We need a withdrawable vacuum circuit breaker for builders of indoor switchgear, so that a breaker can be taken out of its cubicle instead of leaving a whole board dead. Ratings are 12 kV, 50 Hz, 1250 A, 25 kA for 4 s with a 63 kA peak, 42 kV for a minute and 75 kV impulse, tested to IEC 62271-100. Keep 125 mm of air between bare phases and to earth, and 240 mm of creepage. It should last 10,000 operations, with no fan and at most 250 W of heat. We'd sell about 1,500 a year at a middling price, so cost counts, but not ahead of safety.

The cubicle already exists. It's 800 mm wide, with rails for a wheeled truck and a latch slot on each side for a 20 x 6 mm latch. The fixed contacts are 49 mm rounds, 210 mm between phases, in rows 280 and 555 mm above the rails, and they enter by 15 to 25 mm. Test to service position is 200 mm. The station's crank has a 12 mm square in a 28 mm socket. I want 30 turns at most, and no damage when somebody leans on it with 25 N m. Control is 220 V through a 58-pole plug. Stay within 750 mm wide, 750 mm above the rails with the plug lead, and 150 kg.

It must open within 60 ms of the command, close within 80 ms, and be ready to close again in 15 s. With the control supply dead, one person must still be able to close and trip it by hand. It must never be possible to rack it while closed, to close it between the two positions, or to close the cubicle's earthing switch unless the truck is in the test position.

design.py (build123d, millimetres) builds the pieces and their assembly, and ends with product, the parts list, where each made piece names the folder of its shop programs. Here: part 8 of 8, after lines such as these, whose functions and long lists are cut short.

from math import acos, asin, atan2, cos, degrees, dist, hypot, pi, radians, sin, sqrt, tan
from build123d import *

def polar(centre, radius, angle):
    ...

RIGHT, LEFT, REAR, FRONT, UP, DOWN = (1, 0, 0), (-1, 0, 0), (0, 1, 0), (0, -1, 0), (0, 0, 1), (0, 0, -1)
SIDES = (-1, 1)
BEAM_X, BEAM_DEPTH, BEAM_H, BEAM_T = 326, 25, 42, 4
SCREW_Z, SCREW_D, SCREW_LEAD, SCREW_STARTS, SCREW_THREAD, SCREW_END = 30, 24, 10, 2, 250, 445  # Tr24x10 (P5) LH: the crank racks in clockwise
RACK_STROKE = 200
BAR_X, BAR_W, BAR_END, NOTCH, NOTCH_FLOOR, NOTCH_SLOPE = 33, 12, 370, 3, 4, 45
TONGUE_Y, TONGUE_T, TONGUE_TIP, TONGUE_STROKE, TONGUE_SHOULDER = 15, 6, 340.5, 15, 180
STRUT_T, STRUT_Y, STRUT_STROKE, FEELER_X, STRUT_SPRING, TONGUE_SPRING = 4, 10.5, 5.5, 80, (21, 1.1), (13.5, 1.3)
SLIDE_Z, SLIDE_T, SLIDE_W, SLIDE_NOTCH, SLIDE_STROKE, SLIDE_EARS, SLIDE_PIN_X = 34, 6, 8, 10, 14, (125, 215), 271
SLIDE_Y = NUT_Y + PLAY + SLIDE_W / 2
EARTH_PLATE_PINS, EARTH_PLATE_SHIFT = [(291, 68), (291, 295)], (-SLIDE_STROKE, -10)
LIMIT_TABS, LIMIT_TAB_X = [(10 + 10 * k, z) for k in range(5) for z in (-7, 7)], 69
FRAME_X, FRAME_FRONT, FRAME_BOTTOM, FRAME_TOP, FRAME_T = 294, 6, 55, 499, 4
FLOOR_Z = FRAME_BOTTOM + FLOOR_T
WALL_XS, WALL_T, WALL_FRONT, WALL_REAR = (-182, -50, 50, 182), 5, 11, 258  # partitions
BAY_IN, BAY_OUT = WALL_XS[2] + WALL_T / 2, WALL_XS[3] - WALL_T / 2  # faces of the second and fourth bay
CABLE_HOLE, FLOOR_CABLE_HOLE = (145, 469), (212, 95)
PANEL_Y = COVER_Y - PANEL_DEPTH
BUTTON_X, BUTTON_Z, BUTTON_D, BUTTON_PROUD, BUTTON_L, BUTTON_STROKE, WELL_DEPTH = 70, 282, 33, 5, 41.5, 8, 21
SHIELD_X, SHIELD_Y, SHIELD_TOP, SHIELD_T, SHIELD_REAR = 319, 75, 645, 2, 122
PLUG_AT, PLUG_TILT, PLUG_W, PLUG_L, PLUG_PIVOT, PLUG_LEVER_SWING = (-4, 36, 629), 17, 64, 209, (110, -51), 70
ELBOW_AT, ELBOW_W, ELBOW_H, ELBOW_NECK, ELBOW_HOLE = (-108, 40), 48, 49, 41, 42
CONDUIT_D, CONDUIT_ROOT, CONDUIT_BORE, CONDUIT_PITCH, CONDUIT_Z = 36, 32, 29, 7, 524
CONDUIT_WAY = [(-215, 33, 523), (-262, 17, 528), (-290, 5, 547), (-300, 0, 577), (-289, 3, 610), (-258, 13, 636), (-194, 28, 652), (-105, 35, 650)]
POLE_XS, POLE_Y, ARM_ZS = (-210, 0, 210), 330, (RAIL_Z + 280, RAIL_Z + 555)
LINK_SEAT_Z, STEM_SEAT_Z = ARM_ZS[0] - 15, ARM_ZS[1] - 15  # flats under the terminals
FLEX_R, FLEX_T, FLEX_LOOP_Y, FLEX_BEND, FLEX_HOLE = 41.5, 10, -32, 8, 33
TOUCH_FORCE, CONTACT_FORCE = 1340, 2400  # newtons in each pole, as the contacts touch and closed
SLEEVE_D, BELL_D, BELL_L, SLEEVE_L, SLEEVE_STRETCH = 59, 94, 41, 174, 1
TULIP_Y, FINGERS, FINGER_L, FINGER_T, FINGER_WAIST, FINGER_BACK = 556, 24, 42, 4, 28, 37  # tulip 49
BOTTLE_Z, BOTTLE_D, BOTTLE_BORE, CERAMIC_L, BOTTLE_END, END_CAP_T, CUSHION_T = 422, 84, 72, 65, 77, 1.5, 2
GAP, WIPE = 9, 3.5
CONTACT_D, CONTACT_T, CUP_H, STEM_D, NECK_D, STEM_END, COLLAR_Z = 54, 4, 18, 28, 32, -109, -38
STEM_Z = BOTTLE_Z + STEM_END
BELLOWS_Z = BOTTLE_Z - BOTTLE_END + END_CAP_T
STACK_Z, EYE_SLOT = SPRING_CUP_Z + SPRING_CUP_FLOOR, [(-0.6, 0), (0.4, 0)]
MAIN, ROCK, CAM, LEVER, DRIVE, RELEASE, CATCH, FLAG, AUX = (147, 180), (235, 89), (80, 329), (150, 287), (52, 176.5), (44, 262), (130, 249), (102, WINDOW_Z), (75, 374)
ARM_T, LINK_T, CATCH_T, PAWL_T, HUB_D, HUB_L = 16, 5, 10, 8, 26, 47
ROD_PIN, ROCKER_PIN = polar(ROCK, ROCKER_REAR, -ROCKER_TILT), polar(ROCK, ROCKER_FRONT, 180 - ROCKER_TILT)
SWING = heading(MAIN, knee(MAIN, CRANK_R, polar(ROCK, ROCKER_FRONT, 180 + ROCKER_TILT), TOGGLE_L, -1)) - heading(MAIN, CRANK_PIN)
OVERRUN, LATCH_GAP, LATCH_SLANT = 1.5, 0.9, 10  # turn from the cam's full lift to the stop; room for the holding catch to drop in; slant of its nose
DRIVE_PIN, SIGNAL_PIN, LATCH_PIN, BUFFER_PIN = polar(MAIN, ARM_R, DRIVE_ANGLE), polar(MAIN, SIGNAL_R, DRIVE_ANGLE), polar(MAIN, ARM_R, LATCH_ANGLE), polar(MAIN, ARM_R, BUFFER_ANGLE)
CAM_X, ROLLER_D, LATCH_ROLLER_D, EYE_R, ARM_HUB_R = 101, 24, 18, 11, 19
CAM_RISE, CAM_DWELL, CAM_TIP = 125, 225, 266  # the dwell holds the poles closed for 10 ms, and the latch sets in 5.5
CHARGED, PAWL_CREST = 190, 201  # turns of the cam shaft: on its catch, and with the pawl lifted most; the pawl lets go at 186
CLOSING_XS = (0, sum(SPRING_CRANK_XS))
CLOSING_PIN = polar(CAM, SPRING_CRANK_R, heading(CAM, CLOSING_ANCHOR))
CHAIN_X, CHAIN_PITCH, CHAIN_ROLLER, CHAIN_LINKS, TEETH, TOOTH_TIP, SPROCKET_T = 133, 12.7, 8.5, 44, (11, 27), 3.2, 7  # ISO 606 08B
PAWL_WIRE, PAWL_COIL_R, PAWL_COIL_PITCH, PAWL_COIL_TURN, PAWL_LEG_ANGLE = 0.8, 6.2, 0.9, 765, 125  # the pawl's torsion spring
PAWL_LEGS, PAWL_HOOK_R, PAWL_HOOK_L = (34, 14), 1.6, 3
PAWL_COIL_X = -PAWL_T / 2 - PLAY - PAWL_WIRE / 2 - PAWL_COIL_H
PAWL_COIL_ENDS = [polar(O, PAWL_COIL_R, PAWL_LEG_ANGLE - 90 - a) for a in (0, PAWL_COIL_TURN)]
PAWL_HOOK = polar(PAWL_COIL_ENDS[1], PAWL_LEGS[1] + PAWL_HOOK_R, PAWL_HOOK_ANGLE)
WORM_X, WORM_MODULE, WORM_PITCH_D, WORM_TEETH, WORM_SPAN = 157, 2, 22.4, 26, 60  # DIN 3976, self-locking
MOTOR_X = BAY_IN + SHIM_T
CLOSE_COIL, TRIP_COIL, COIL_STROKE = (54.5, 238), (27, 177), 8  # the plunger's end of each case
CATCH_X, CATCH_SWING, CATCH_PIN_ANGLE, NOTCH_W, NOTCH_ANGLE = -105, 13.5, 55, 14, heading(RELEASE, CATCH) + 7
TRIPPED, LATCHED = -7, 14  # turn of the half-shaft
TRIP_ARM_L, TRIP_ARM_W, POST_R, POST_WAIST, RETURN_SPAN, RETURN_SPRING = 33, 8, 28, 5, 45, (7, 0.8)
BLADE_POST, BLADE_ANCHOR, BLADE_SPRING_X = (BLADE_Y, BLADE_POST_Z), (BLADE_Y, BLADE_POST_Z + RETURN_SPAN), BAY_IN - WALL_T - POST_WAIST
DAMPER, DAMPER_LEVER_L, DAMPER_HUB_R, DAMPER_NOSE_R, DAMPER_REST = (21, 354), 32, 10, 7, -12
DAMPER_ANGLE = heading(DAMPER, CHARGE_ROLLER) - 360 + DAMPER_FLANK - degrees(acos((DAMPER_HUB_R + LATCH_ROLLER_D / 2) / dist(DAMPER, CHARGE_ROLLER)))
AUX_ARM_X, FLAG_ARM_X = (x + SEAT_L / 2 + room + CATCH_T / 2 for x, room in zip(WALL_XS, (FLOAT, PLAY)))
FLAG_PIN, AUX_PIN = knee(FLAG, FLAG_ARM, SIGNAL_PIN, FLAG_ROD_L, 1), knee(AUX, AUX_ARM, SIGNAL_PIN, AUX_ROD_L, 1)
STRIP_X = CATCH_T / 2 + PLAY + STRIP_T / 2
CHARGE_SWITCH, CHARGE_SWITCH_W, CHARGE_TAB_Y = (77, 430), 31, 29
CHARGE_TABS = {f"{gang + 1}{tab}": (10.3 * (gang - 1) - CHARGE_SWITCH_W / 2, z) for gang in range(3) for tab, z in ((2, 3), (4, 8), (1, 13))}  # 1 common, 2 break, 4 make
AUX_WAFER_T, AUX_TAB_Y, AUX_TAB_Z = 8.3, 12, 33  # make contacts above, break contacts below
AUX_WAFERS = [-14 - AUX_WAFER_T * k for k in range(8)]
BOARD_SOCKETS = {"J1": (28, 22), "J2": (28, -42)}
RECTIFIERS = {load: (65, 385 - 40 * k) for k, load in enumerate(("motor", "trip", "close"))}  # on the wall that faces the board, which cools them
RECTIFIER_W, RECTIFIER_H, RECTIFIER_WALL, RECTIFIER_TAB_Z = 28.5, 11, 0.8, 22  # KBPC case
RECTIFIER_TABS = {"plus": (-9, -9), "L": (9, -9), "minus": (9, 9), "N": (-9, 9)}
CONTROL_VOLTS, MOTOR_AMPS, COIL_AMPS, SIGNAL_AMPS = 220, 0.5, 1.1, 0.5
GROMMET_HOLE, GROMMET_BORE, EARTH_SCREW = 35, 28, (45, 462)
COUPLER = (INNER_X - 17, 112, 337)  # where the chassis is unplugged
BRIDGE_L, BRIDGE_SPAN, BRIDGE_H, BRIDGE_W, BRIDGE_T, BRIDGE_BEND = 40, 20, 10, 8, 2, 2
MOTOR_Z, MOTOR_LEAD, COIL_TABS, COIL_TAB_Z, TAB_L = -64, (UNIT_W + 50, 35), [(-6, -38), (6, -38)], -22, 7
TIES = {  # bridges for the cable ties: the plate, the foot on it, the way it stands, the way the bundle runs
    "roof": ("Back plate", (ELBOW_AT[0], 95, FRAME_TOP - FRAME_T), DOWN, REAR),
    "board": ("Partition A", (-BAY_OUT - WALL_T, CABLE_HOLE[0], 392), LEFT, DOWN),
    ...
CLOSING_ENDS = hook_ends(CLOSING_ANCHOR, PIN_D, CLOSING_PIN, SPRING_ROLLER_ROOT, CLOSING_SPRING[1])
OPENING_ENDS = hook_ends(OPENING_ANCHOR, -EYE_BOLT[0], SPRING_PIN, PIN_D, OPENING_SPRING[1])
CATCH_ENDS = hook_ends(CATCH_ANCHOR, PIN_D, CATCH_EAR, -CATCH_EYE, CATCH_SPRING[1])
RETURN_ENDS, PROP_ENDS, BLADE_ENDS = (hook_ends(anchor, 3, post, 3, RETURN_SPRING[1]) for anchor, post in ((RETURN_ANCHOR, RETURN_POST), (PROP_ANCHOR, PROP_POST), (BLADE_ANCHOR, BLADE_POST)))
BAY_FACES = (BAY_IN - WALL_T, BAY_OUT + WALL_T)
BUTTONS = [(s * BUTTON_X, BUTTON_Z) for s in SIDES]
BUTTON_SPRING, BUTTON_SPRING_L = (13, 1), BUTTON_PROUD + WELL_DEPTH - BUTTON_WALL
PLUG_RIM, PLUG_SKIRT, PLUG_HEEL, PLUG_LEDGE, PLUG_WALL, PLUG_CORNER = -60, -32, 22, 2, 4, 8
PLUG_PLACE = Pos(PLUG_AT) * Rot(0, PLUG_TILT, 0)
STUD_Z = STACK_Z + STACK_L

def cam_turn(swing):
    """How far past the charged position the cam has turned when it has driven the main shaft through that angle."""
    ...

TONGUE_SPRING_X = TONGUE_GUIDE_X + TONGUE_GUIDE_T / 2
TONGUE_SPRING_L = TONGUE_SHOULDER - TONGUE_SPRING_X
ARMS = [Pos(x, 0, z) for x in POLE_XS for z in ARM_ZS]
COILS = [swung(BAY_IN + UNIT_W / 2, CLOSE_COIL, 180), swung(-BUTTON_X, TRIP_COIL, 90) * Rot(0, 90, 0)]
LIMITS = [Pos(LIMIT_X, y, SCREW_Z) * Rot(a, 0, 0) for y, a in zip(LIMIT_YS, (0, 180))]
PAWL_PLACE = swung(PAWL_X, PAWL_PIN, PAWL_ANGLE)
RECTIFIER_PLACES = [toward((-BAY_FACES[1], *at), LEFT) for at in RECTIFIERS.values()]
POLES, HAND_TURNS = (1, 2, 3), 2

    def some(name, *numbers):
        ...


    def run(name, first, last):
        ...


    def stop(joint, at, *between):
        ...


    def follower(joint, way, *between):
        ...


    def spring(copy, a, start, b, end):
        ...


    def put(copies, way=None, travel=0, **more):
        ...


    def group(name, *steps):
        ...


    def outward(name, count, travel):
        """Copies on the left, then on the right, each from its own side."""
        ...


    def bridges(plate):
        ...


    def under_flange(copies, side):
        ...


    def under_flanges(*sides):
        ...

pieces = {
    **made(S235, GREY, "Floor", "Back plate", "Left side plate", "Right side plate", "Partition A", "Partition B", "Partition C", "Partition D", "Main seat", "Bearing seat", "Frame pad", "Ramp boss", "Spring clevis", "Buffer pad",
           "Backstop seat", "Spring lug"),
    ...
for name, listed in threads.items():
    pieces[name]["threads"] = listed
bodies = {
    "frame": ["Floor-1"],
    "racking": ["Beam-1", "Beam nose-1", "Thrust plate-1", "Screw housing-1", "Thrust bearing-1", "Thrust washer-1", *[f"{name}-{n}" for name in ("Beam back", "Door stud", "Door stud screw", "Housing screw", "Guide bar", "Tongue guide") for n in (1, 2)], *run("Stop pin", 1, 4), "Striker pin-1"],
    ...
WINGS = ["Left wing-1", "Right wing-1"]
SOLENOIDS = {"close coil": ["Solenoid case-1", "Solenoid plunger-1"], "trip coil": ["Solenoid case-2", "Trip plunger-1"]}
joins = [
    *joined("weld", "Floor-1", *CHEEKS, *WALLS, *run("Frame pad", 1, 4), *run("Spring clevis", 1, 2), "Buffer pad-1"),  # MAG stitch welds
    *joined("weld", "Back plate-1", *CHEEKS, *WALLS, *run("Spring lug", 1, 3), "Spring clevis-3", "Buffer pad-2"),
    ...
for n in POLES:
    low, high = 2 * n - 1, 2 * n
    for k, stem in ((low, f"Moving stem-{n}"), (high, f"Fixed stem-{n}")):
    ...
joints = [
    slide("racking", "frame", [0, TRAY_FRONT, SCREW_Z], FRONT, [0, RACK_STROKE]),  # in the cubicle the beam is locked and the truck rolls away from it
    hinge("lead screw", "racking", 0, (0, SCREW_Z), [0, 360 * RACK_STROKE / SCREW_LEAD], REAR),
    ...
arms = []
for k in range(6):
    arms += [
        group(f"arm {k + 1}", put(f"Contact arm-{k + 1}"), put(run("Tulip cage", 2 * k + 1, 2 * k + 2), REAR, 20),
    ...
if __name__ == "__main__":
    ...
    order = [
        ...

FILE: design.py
        group("beam", put("Beam-1"), put("Beam nose-1", FRONT, 10), put(run("Tongue guide", 1, 2), REAR, 30), put(run("Beam back", 1, 2), REAR, 10),
              *[step for n, s in enumerate(SIDES, 1) for step in (put(f"Tongue spring-{n}", path=[[s * 125, 0, 0], [0, 30, 0]]), put(f"Tongue-{n}", (s, 0, 0), 220))],
              put(run("Handle", 1, 2), FRONT, 15), put(run("Handle screw", 1, 4), REAR, 25),
              put("Thrust plate-1", FRONT, 30), put(run("Door stud", 1, 2), FRONT, 45), put(run("Door stud screw", 1, 2), REAR, 25)),
        group("slide set", put("Earthing slide-1"), put("Tongue spring-3", LEFT, 205), put("Slide bracket-1", LEFT, 155)),
        group("plate set", put("Earthing plate-1"), put(run("Plate pin", 1, 2), DOWN, 10)),
        group("bar set", put("Earthing bar-1"), put(run("Earthing screw", 1, 2), DOWN, 20)),
        group("strut set", put("Tongue strut-1"), put("Strut lug-1", FRONT, 10), put(run("Feeler pin", 1, 2), REAR, 10)),
        group("chassis", put("Tray-1"), put(run("Tray rail", 1, 2), UP, 10), *bridges("Tray"), put(["Lock bracket-1", *run("Lock cheek", 1, 2)], UP, 45), put(run("Rail keeper", 1, 2), REAR, 10), put(run("Tray nut", 1, 6), DOWN, 10),
              *under_flanges(run("Foot nut", 1, 2), run("Foot nut", 3, 4)), *outward("Wheel axle", 2, 20), *[step for name in ("Axle washer", "Axle nut") for step in under_flanges(run(name, 1, 2), run(name, 3, 4))],
              *outward("Wheel", 2, 30), put(run("Wheel clip", 1, 4), UP, 20), put(run("Shipping foot", 1, 2) + run("Opposite foot", 1, 2), DOWN, 40), *outward("Foot screw", 2, 15),
              put("@bar set", DOWN, 20), put("Earthing bolt-1", RIGHT, 20),
              *[step for name in ("Earthing washer", "Earthing nut") for step in (put(run(name, 1, 2), UP, 45), under_flange(f"{name}-3", 1))],
              under_flange("@slide set", 1), put(run("Slide washer", 1, 2), UP, 45), put(run("Slide screw", 1, 2), UP, 45), put("Slide pin-1", UP, 25), put("@plate set", UP, 10),
              put("Nut plate-1", UP, 45), put("Screw nut-1", UP, 45), put(run("Nut screw", 1, 2), FRONT, 60), put("Lead screw-1", FRONT, 420, lead=-SCREW_LEAD, at=[0, 0, SCREW_Z]),
              put(run("Guide bar", 1, 2), FRONT, 350), put(run("Stop pin", 1, 4), UP, 40), put("Striker pin-1", RIGHT, 15), put("@strut set", FRONT, 70), put(run("Strut spring", 1, 2), FRONT, 15),
              put("Screw dog-1", FRONT, 45), put("Thrust washer-1", FRONT, 45), put("@beam", FRONT, 70), put("Screw housing-1", FRONT, 40), put(run("Housing screw", 1, 2), FRONT, 45), put("Thrust bearing-1", FRONT, 35), put("Screw circlip-1", FRONT, 25),
              put("Lock plate-1", UP, 30), put("Lock shaft-1", REAR, 155), put(run("Lock clip", 1, 2), UP, 20),
              *[put([f"Position switch-{n}", f"Position plunger-{n}"], UP, 45) for n in (1, 2)], put(run("Position switch screw", 1, 4), UP, 45)),
        group("blade set", put("Lock blade-1"), put("Spring post-7", LEFT, 10), put("Spring post-8", RIGHT, 10)),
        put(run("Return spring", 4, 5), DOWN, 65), put("@blade set", DOWN, 45), put("Interlock rod-1", DOWN, 210), put("@chassis", DOWN, 40),
        *[put(run(name, 1, 4), DOWN, 60) for name in ("Chassis washer", "Chassis bolt")],

        *arms, put(run("Arm washer", 1, 6), REAR, SLEEVE_L), put(run("Arm lock washer", 1, 6), REAR, SLEEVE_L), put(run("Arm bolt", 1, 6), REAR, SLEEVE_L + 40),
        put("Left ramp-1", LEFT, 20), put("Right ramp-1", RIGHT, 20), *outward("Ramp washer", 2, 25), *outward("Ramp bolt", 2, 35), *outward("Side cap", 1, 12),
        *[step for n, (wing, s) in enumerate(zip(WINGS, SIDES), 1) for step in (group(f"wing {n}", put(wing), put(f"Corner nut-{n}", REAR, 10)), put(f"@wing {n}", (s, 0, 0), 20))],
        *outward("Tab washer", 2, 12), *outward("Tab screw", 2, 12),
        group("shield", put("Shield-1"), put("Plug striker-1", FRONT, 20)), put("@shield", FRONT, 130),
        put(run("Shield washer", 1, 3), UP, 15), put(run("Shield screw", 1, 3), UP, 15), put(run("Corner screw", 1, 2), FRONT, 60),
        put("Elbow-1", UP, 20), put(run("Elbow screw", 1, 2), DOWN, 15),
        group("plug", put(["Plug hood-1", "Plug insert-1", "Plug lever-1"]), put("Conduit-1", (-cos(radians(PLUG_TILT)), 0, sin(radians(PLUG_TILT))), 16)),
        put("@plug", path=[[-15, 0, 0], [0, -90, 0]]), put("Earth washer-1", LEFT, 15), put("Earth nut-1", LEFT, 15),
        *[group(f"button {n}", put(cap), put(f"Push rod-{n}", REAR, 20)) for n, cap in enumerate(("Trip button-1", "Close button-1"), 1)],
        group("cover", put("Panel-1"), put(run("Button spring", 1, 2), FRONT, 30), put("@button 1", FRONT, 45), put("@button 2", FRONT, 45), put(run("Button clip", 1, 2), UP, 15),
              put("Front cover-1", REAR, 35), put(run("Panel screw", 1, 6), REAR, 12)),
        *outward("Cover spacer", 1, 10), put("@cover", FRONT, 45), put(run("Cover washer", 1, 2), FRONT, 10), put(run("Cover screw", 1, 2), FRONT, 15), *outward("Cover side screw", 1, 10),
    ]

    def tie(name, bundle):
        plate, foot, stands, runs = TIES[name]
        return {"tie": f"Tie bridge-{list(TIES).index(name) + 1}", "at": Vector(foot) + Vector(stands) * (BRIDGE_H + bundle / 2), "along": runs}

    def tied(*via):
        return {"via": via, "cover": "ties"}

    def taped(*via):
        return {"via": via, "cover": "tape"}

    def tabs(on, out, pins):
        return {"on": on, "by": "spade 6.3", "at": sum(map(Vector, pins.values()), Vector()) / len(pins), "out": out, "pins": pins, "fitted_in_place": True}

    def coil_tabs(n, out):
        return tabs(f"Solenoid case-{n}", out, {str(k): (COILS[n - 1] * Pos(*at, COIL_TAB_Z + TAB_L)).position for k, at in enumerate(COIL_TABS, 1)})

    def rectifier_tabs(n):
        return tabs(f"Rectifier-{n}", LEFT, {tab: (RECTIFIER_PLACES[n - 1] * Pos(*at, RECTIFIER_TAB_Z - TAB_L)).position for tab, at in RECTIFIER_TABS.items()})

    def wire(net, start, end, amps=SIGNAL_AMPS, colour="black"):
        return [net, start, end, f"1 mm2 {colour}", amps]

    def rectified(k, load, amps):
        """From the board's varistor to the rectifier, and on to its load."""
        net, bridge = load.upper(), f"{load} rectifier"
        return [wire(f"{net}_L", f"J1.{4 * k + 2}", f"{bridge}.L", amps), wire(f"{net}_N", f"J1.{4 * k + 3}", f"{bridge}.N", amps),
                wire(f"{net}+", f"{bridge}.plus", f"{load}.1", amps, "red"), wire(f"{net}-", f"{bridge}.minus", f"{load}.2", amps, "blue")]

    def auxiliary_tabs(way):
        return tabs("Auxiliary switch-1", (0, 0, way), {f"{k}{end}": (x - BAY_IN, AUX[0] + s * AUX_TAB_Y, AUX[1] + way * (AUX_TAB_Z - TAB_L)) for k, x in enumerate(AUX_WAFERS, 1) for end, s in zip("ab", SIDES)})

    def position_tabs(n):
        return tabs(f"Position switch-{n}", RIGHT, {f"{k // 2 + 1}{'ab'[k % 2]}": (LIMITS[n - 1] * Pos(LIMIT_TAB_X - TAB_L, *at)).position for k, at in enumerate(LIMIT_TABS[:6])})

    TRUNK = (CABLE_HOLE[0], CABLE_HOLE[1] + 4)
    FREE_CONTACTS = [f"{side}.{k}{end}" for side, first in (("make", 3), ("break", 2)) for k in range(first, 9) for end in "ab"]
    POSITION_CONTACTS = [f"{side}.{k}{end}" for side in ("test", "service") for k in (2, 3) for end in "ab"]
    FREE_PINS = [n for n in range(1, 58) if n not in (4, 14, 24, 25, 30, 31, 35)]
    harnesses = [
        {
            "name": "Control wiring", "after": "@plug",
            "ends": {
                "plug": {"on": "Plug hood-1", "drawn": "Plug insert-1", "by": "heavy-duty 58", "amps": 10, "fitted_in_place": True,
                         "at": (PLUG_PLACE * Pos(PLUG_PIVOT[0], 0, PLUG_SKIRT)).position, "out": (Rot(0, PLUG_TILT, 0) * Pos(UP)).position},
                **{ref: {"board": "Control board-1", "ref": ref, "fitted_in_place": True} for ref in BOARD_SOCKETS},
                **{f"{load} rectifier": rectifier_tabs(n) for n, load in enumerate(RECTIFIERS, 1)},
                "earth": {"on": "Earth stud-1", "by": "ring M5", "at": (-BAY_FACES[1], *EARTH_SCREW), "out": REAR, "row": LEFT},
                "make": auxiliary_tabs(1),
                "break": auxiliary_tabs(-1),
                "charge": tabs("Charge switch-1", REAR, {tab: (BAY_OUT + x, CHARGE_SWITCH[0] + CHARGE_TAB_Y - TAB_L, CHARGE_SWITCH[1] + z) for tab, (x, z) in CHARGE_TABS.items() if tab not in ("24", "32")}),
                "close": coil_tabs(1, UP),
                "trip": coil_tabs(2, LEFT),
                "motor": {"on": "Motor case-1", "by": "lead", "at": (MOTOR_X + MOTOR_LEAD[0], DRIVE[0] + MOTOR_LEAD[1], DRIVE[1] + MOTOR_Z), "out": REAR, "row": RIGHT, "pitch": 3},
                "coupler": {"by": "Mini-Fit 2x5", "at": COUPLER, "out": UP, "row": REAR, "mates": "Chassis wiring.coupler", "fitted_in_place": True},
            },
            "holds": {
                **{name: tie(name, bundle) for name, bundle in (("roof", 20.5), ("board", 12.5), ("auxiliary top", 18), ("auxiliary foot", 13), ("trip top", 4.5), ("trip middle", 4.5), ("trip foot", 4.5),
                                                                ("trunk", 14.5), ("right fork", 14.5), ("drive top", 6.5), ("drive middle", 6.5), ("drive foot", 4.5), ("right bay", 10), ("coupler top", 10))},
                "left fork": {"at": (-205, *CABLE_HOLE), "along": LEFT},
                "main fork": {"at": (ELBOW_AT[0], 120, TRUNK[1]), "along": REAR},
            },
            "runs": [
                tied("plug", 798, PLUG_AT, *CONDUIT_WAY[::-1], (ELBOW_AT[0] - ELBOW_NECK, ELBOW_AT[1], CONDUIT_Z), (*ELBOW_AT, FRAME_TOP), "roof", 26, "main fork"),
                taped("main fork", 108, (WALL_XS[0], *CABLE_HOLE), "left fork", 80, "board"), ["board", 85, "J1"], ["board", 140, "J2"], ["left fork", 95, "earth"],
                *[["board", length, f"{load} rectifier"] for load, length in zip(RECTIFIERS, (105, 115, 145))],
                tied("main fork", 90, "auxiliary top", 65, "auxiliary foot", 104, "trip top", 85, "trip middle", 125, "trip foot", 106, "trip"),
                ["auxiliary top", 110, "make"], ["auxiliary foot", 115, "break"],
                taped("main fork", 119, (WALL_XS[1], *TRUNK), "trunk", 106, (WALL_XS[2], *TRUNK), "right fork", 113, (WALL_XS[3], *TRUNK), "right bay", 100, "coupler top"), ["coupler top", 90, "coupler"],
                tied("right fork", 112, "drive top", 110, "drive middle", 125, "drive foot", 120, "motor"), ["right fork", 100, "charge"], ["drive middle", 56, "close"],
            ],
            "wires": [
                wire("MOTOR_SUPPLY", "plug.25", "charge.11", MOTOR_AMPS), wire("MOTOR_RETURN", "plug.35", "charge.21", MOTOR_AMPS), wire("CHARGED", "charge.14", "plug.24"),
                wire("MOTOR_L", "charge.12", "J1.1", MOTOR_AMPS), wire("MOTOR_N", "charge.22", "J1.4", MOTOR_AMPS),
                wire("TRIP", "plug.31", "make.1a", COIL_AMPS), wire("TRIP_L", "make.1b", "J1.5", COIL_AMPS), wire("TRIP_N", "plug.30", "J1.8", COIL_AMPS),
                wire("COMMAND", "plug.4", "J2.2", COIL_AMPS), wire("CLOSE_FREE", "J2.1", "charge.31", COIL_AMPS), wire("CLOSE_CHARGED", "charge.34", "break.1a", COIL_AMPS),
                wire("CLOSE_OPEN", "break.1b", "coupler.1", COIL_AMPS), wire("CLOSE_L", "coupler.2", "J1.9", COIL_AMPS), wire("CLOSE_N", "plug.14", "J1.12", COIL_AMPS),
                wire("COMMAND", "J2.3", "make.2a"), wire("PICK_UP", "make.2b", "J2.4"),
                *rectified(0, "motor", MOTOR_AMPS), *rectified(1, "trip", COIL_AMPS), *rectified(2, "close", COIL_AMPS),
                *[wire(f"SIGNAL_{pin}", f"plug.{pin}", contact) for pin, contact in zip(FREE_PINS, [f"coupler.{n}" for n in range(3, 11)] + FREE_CONTACTS)],
                ["PE", "plug.58", "earth.1", "2.5 mm2 green-yellow"],
            ],
        },
        {
            "name": "Chassis wiring", "after": "Position switch screw-1",
            "ends": {
                "coupler": {"by": "Mini-Fit 2x5", "at": COUPLER, "out": DOWN, "row": REAR, "mates": "Control wiring.coupler", "after": "@plug"},
                "test": position_tabs(1),
                "service": position_tabs(2),
            },
            "holds": {**{name: {**tie(name, 10), "after": "@chassis"} for name in ("coupler foot", "floor", "floor hole")}, "tray front": tie("tray front", 10), "tray rear": tie("tray rear", 7.5)},
            "runs": [["coupler", 65, "coupler foot"], tied("coupler foot", 98, "floor", 122, "floor hole", 140, (*FLOOR_CABLE_HOLE, FLOOR_Z), "tray front", 135, "tray rear"), ["tray front", 125, "service"], ["tray rear", 100, "test"]],
            "wires": [
                *[wire(net, start, end, COIL_AMPS) for n, net, tab in ((1, "CLOSE_OPEN", "1a"), (2, "CLOSE_L", "1b")) for start, end in ((f"coupler.{n}", f"service.{tab}"), (f"service.{tab}", f"test.{tab}"))],
                *[wire(f"SIGNAL_{pin}", f"coupler.{n}", contact) for n, (pin, contact) in enumerate(zip(FREE_PINS, POSITION_CONTACTS), 3)],
            ],
        },
    ]

    product = {
        "name": "Withdrawable vacuum circuit breaker, 12 kV 1250 A",
        "yearly": 1500,
        "pieces": pieces,
        "bodies": bodies,
        "joins": joins,
        "joints": joints,
        "loops": [
            {"between": ["drive link", "main shaft"], "at": [CAM_X, *DRIVE_PIN], "axis": RIGHT},
            *[{"between": [f"toggle {n}", f"rocker {n}"], "at": [x, *ROCKER_PIN], "axis": RIGHT} for n, x in zip(POLES, POLE_XS)],
            *[{"between": [f"rod {n}", f"rocker {n}"], "type": "slot", "along": REAR, "at": [x, *ROD_PIN], "axis": RIGHT} for n, x in zip(POLES, POLE_XS)],
            {"between": ["flag rod", "position flag"], "at": [FLAG_ARM_X + STRIP_X, *FLAG_PIN], "axis": RIGHT},
            {"between": ["switch rod", "auxiliary switch"], "at": [AUX_ARM_X + STRIP_X, *AUX_PIN], "axis": RIGHT},
        ],
        "couples": [
            {"follows": "racking", "drive": "lead screw", "ratio": SCREW_LEAD / 360, "between": ["Screw nut-1", "Lead screw-1"], "starts": SCREW_STARTS, "left": True},
            {"follows": "motor", "drive": "charging", "between": ["Small sprocket-1", "Large sprocket-1"], "belt": "Chain-1"},
            {"follows": "worm wheel", "drive": "hand worm", "ratio": 1 / WORM_TEETH, "between": ["Worm wheel-1", "Worm-1"]},
        ],
        "followers": [
            follower("pawl", -1, "Pawl-1", "Drive pin-1", "Limit rod-1"),
            *[follower(f"contact {n}", -1, *some("Contact disc", 2 * n - 1, 2 * n)) for n in POLES],
            follower("buffer", 1, "Buffer rod-1", "Buffer arm-1"),
            follower("damper lever", -1, "Damper lever-1", "Charge roller-1"),
            follower("damper", -1, "Damper rod-1", "Damper lever-1"),
            follower("holding catch", 1, "Holding catch-1", "Latch roller-1"),
            follower("release shaft", -1, "Closing plate-1", "Push rod-2", "Solenoid plunger-1"),
            follower("interlock lever", 1, "Interlock lever-1", "Signal cam-2", "Interlock finger-1"),
            follower("charge flag", -1, "Charge flag-1", "Signal cam-1"),
            follower("charge switch", -1, "Charge plunger-1", "Switch lever-1"),
            follower("counter", 1, "Counter lever-1", "Position flag-1"),
            follower("tongue strut", 1, "Feeler pin-1", "Tray-1"),
            follower("earthing slide", -1, "Slide pin-1", "Earthing plate-1"),
            follower("lock blade", -1, "Lock blade-1", "Long pin-2"),
            follower("lock plate", -1, "Lock plate-1", "Guide bar-1"),
            follower("interlock rod", -1, "Interlock rod-1", "Lock plate-1"),
            follower("test switch", 1, "Position plunger-1", "Striker pin-1"),
            follower("service switch", -1, "Position plunger-2", "Striker pin-1"),
        ],
        "stops": [
            stop("racking", 0, "Lead screw-1", "Tray-1"), stop("racking", RACK_STROKE, "Stop pin-1", "Nut plate-1"),
            *[stop(f"tongue {n}", at, f"Handle-{n}", "Beam-1") for n in (1, 2) for at in (0, TONGUE_STROKE)],
            stop("tongue strut", STRUT_STROKE, "Tongue strut-1", "Stop pin-3"),
            *[stop("earthing plate", at, "Plate pin-1", "Tray rail-2") for at in (0, hypot(*EARTH_PLATE_SHIFT))],
            stop("earthing slide", 0, "Slide pin-1", "Tray rail-2"), stop("earthing slide", SLIDE_STROKE, "Earthing slide-1", "Screw nut-1"),
            stop("main shaft", 0, "Buffer arm-1", "Buffer rod-1"), stop("main shaft", SWING + OVERRUN, "Buffer arm-1", "Limit rod-2"),
            stop("damper lever", DAMPER_REST - DAMPER_ANGLE, "Damper lever-1", "Damper stop-1"),
            stop("half shaft", LATCHED, "Return arm-2", "Arm stop-2"), stop("half shaft", TRIPPED, "Return arm-2", "Arm stop-3"),
            stop("trip button", 0, "Button clip-1", "Panel-1"), stop("trip button", BUTTON_STROKE, "Trip button-1", "Panel-1"),
            stop("close button", 0, "Button clip-2", "Panel-1"), stop("close button", BUTTON_STROKE, "Close button-1", "Panel-1"),
            *[stop(name, at, *parts[::-1]) for name, parts in SOLENOIDS.items() for at in (0, COIL_STROKE)],
        ],
        "springs": [
            *[spring(f"Closing spring-{n}", "frame", [x, *CLOSING_ENDS[0]], "cam shaft", [x, *CLOSING_PIN]) for n, x in enumerate(CLOSING_XS, 1)],  # the hook lies on a roller round this point
            *[spring(f"Opening spring-{n}", "frame", [x, *OPENING_ENDS[0]], f"rocker {n}", [x, *OPENING_ENDS[1]]) for n, x in zip(POLES, POLE_XS)],
            *[spring(f"Contact spring-{n}", f"rod {n}", [x, POLE_Y, STACK_Z], f"contact {n}", [x, POLE_Y, STUD_Z]) for n, x in zip(POLES, POLE_XS)],
            *[spring(f"Bellows-{n}", "frame", [x, POLE_Y, BELLOWS_Z], f"contact {n}", [x, POLE_Y, BOTTLE_Z + COLLAR_Z]) for n, x in zip(POLES, POLE_XS)],  # brazed to the stem's collar too
            *[spring(f"Flexible link-{n}", "frame", [x, POLE_Y, LINK_SEAT_Z - FLEX_T], f"contact {n}", [x, POLE_Y, STEM_Z]) for n, x in zip(POLES, POLE_XS)],  # limp foils, clamped at both ends
            *[spring(f"Return spring-{n}", "frame", [x, *anchor], name, [x, *post]) for n, (name, x, (anchor, post)) in enumerate((
                ("release shaft", BAY_FACES[1] + POST_WAIST, RETURN_ENDS), ("half shaft", -BAY_FACES[1] - POST_WAIST, RETURN_ENDS), ("interlock lever", BAY_FACES[0] - POST_WAIST, PROP_ENDS),
                *[("lock blade", s * BLADE_SPRING_X, BLADE_ENDS) for s in SIDES]), 1)],
            spring("Catch spring-1", "frame", [CATCH_X, *CATCH_ENDS[0]], "holding catch", [CATCH_X, *CATCH_ENDS[1]]),
            spring("Pawl spring-1", "cam shaft", (PAWL_PLACE * Pos(PAWL_COIL_X, *polar(PAWL_COIL_ENDS[0], PAWL_LEGS[0], PAWL_LEG_ANGLE))).position, "pawl", (PAWL_PLACE * Pos(-PAWL_T / 4, *PAWL_HOOK)).position),
            *[spring(f"Button spring-{n}", "frame", [x, PANEL_Y + WELL_DEPTH, z], name, [x, PANEL_Y + WELL_DEPTH - BUTTON_SPRING_L, z]) for n, name, (x, z) in zip((1, 2), ("trip button", "close button"), BUTTONS)],
            *[spring(f"Tongue spring-{n}", "racking", [s * TONGUE_SPRING_X, TONGUE_Y + TONGUE_T / 2, SCREW_Z], f"tongue {n}", [s * TONGUE_SHOULDER, TONGUE_Y + TONGUE_T / 2, SCREW_Z]) for n, s in enumerate(SIDES, 1)],
            spring("Tongue spring-3", "frame", [SLIDE_EARS[1], SLIDE_Y, SLIDE_Z], "earthing slide", [SLIDE_EARS[1] + TONGUE_SPRING_L, SLIDE_Y, SLIDE_Z]),
            *[spring(f"Strut spring-{n}", "racking", [s * BAR_X, BEAM_T, SCREW_Z], "tongue strut", [s * BAR_X, STRUT_Y, SCREW_Z]) for n, s in enumerate(SIDES, 1)],
        ],
        "drives": [
            {"joint": "charging", "by": ["Motor case-1", "Motor shaft-1"], "rated": 70, "peak": 140, "speed": 24, "brake": False},
            *[{"joint": name, "by": parts, "rated": 45, "peak": 90, "speed": 600, "brake": False} for name, parts in SOLENOIDS.items()],
        ],
        "tools": [{"on": f"Contact disc-{2 * n - 1}", "at": [x, POLE_Y, BOTTLE_Z - GAP / 2], "payload_kg": 0} for n, x in zip(POLES, POLE_XS)],
        "fills": [{"in": f"Ceramic-{2 * n}", "of": "vacuum", "litres": 0.35} for n in POLES],
        # Main circuit: 12 kV, 1250 A from the cubicle's fixed contacts through upper tulip, arm, terminal, interrupter, flexible link, lower terminal, arm and tulip.
        # Control supplies: 220 V DC or AC from the cubicle, each fused there at 6 A.
        #   Motor: two break contacts of the charge switch, then its rectifier.
        #   Closing solenoid: anti-pump relay, a make contact of the charge switch, a break contact of the auxiliary switch, either position switch, then its rectifier.
        #   Trip solenoid: a make contact of the auxiliary switch, then its rectifier.
        #   Signals: the free contacts of the auxiliary, charge and position switches go straight to the plug.
        # Earth: cover, shield and wings by toothed washers to the frame; then four chassis bolts, tray and earthing bar, and pin 58 of the plug.
        "harnesses": harnesses,
        "order": order,
        "show": [
            {"move": {"hand worm": -360 * HAND_TURNS, "charging": 360 * HAND_TURNS / WORM_TEETH * TEETH[0] / TEETH[1], "plug lever": PLUG_LEVER_SWING}, "seconds": 0.5},  # charging by hand
            {"move": {"charging": CHARGED, "plug lever": 0}, "seconds": 1},  # and by motor
            {"move": {"lead screw": 360 * RACK_STROKE / SCREW_LEAD}, "seconds": 1.5},
            {"move": {"close coil": COIL_STROKE}, "seconds": 0.15},
            *[{"move": {"cam shaft": cam_turn(share * SWING), "main shaft": share * SWING}, "seconds": 0.08, "steady": True} for share in (0, 0.15, 0.35, 0.55, 0.72, 0.86, 0.95, 1)],
            {"move": {"cam shaft": cam_turn(SWING) + (CAM_TIP - CAM_DWELL) / 2, "half shaft": LATCHED}, "seconds": 0.1, "steady": True},  # the latch sets during the dwell
            {"move": {"cam shaft": 360 - CHARGED, "close coil": 0}, "seconds": 0.15},  # the damper brings the cam to rest
            {"move": {"trip coil": COIL_STROKE, "half shaft": TRIPPED}, "seconds": 0.2},
            {"move": {"main shaft": 0}, "seconds": 0.25},
            {"move": {"trip coil": 0, "half shaft": 0}, "seconds": 0.15},
            {"move": {"lead screw": 0}, "seconds": 1.2},
            {"move": {"close button": BUTTON_STROKE, "earthing plate": hypot(*EARTH_PLATE_SHIFT)}, "seconds": 0.25},
            {"move": {"close button": 0, "earthing plate": 0, "trip button": BUTTON_STROKE, "half shaft": TRIPPED}, "seconds": 0.25},
            {"move": {"trip button": 0, "half shaft": 0, "tongue 1": TONGUE_STROKE, "tongue 2": TONGUE_STROKE}, "seconds": 0.35},
        ],
        "spec": {
            "volts": 12000, "amps": 1250, "hz": 50, "ka": 25, "bil_kv": 75, "watts_lost": 210, "cooling": "AN",
            "grams": 120000,
            "size": [2 * TONGUE_TIP, None, SHIELD_TOP],
            "mates": [[f"Tulip finger-{FINGERS * k + 1}", "tulip 49", [place.position.X, TULIP_Y + FINGER_L, place.position.Z], REAR] for k, place in enumerate(ARMS)],
            "swap": {"pull": FRONT, "grip": "Handle-1", "release": "tongue 1", "live": False, "tools": True},  # both handles are drawn together
            "work": [{"drive": "lead screw", "by": "arm", "out": "racking", "travel": RACK_STROKE, "newtons": 900, "rated": 25000},  # six tulips go on, by the station's crank
                     {"drive": "main shaft", "by": "spring", "out": "rod 2", "travel": GAP + WIPE, "newtons": len(POLES) * TOUCH_FORCE, "rated": 102000}],  # all three poles as their contacts touch, where the toggles ask most, against what the closing springs give there through the cam
            "loads": [{"on": f"Contact disc-{2 * n}", "newtons": CONTACT_FORCE, "way": UP, "at": [x, POLE_Y, BOTTLE_Z + GAP / 2]} for n, x in zip(POLES, POLE_XS)]
            + [{"joint": "charging", "newton_metres": 50}, {"joint": "main shaft", "newton_metres": 135}],
        },
    }
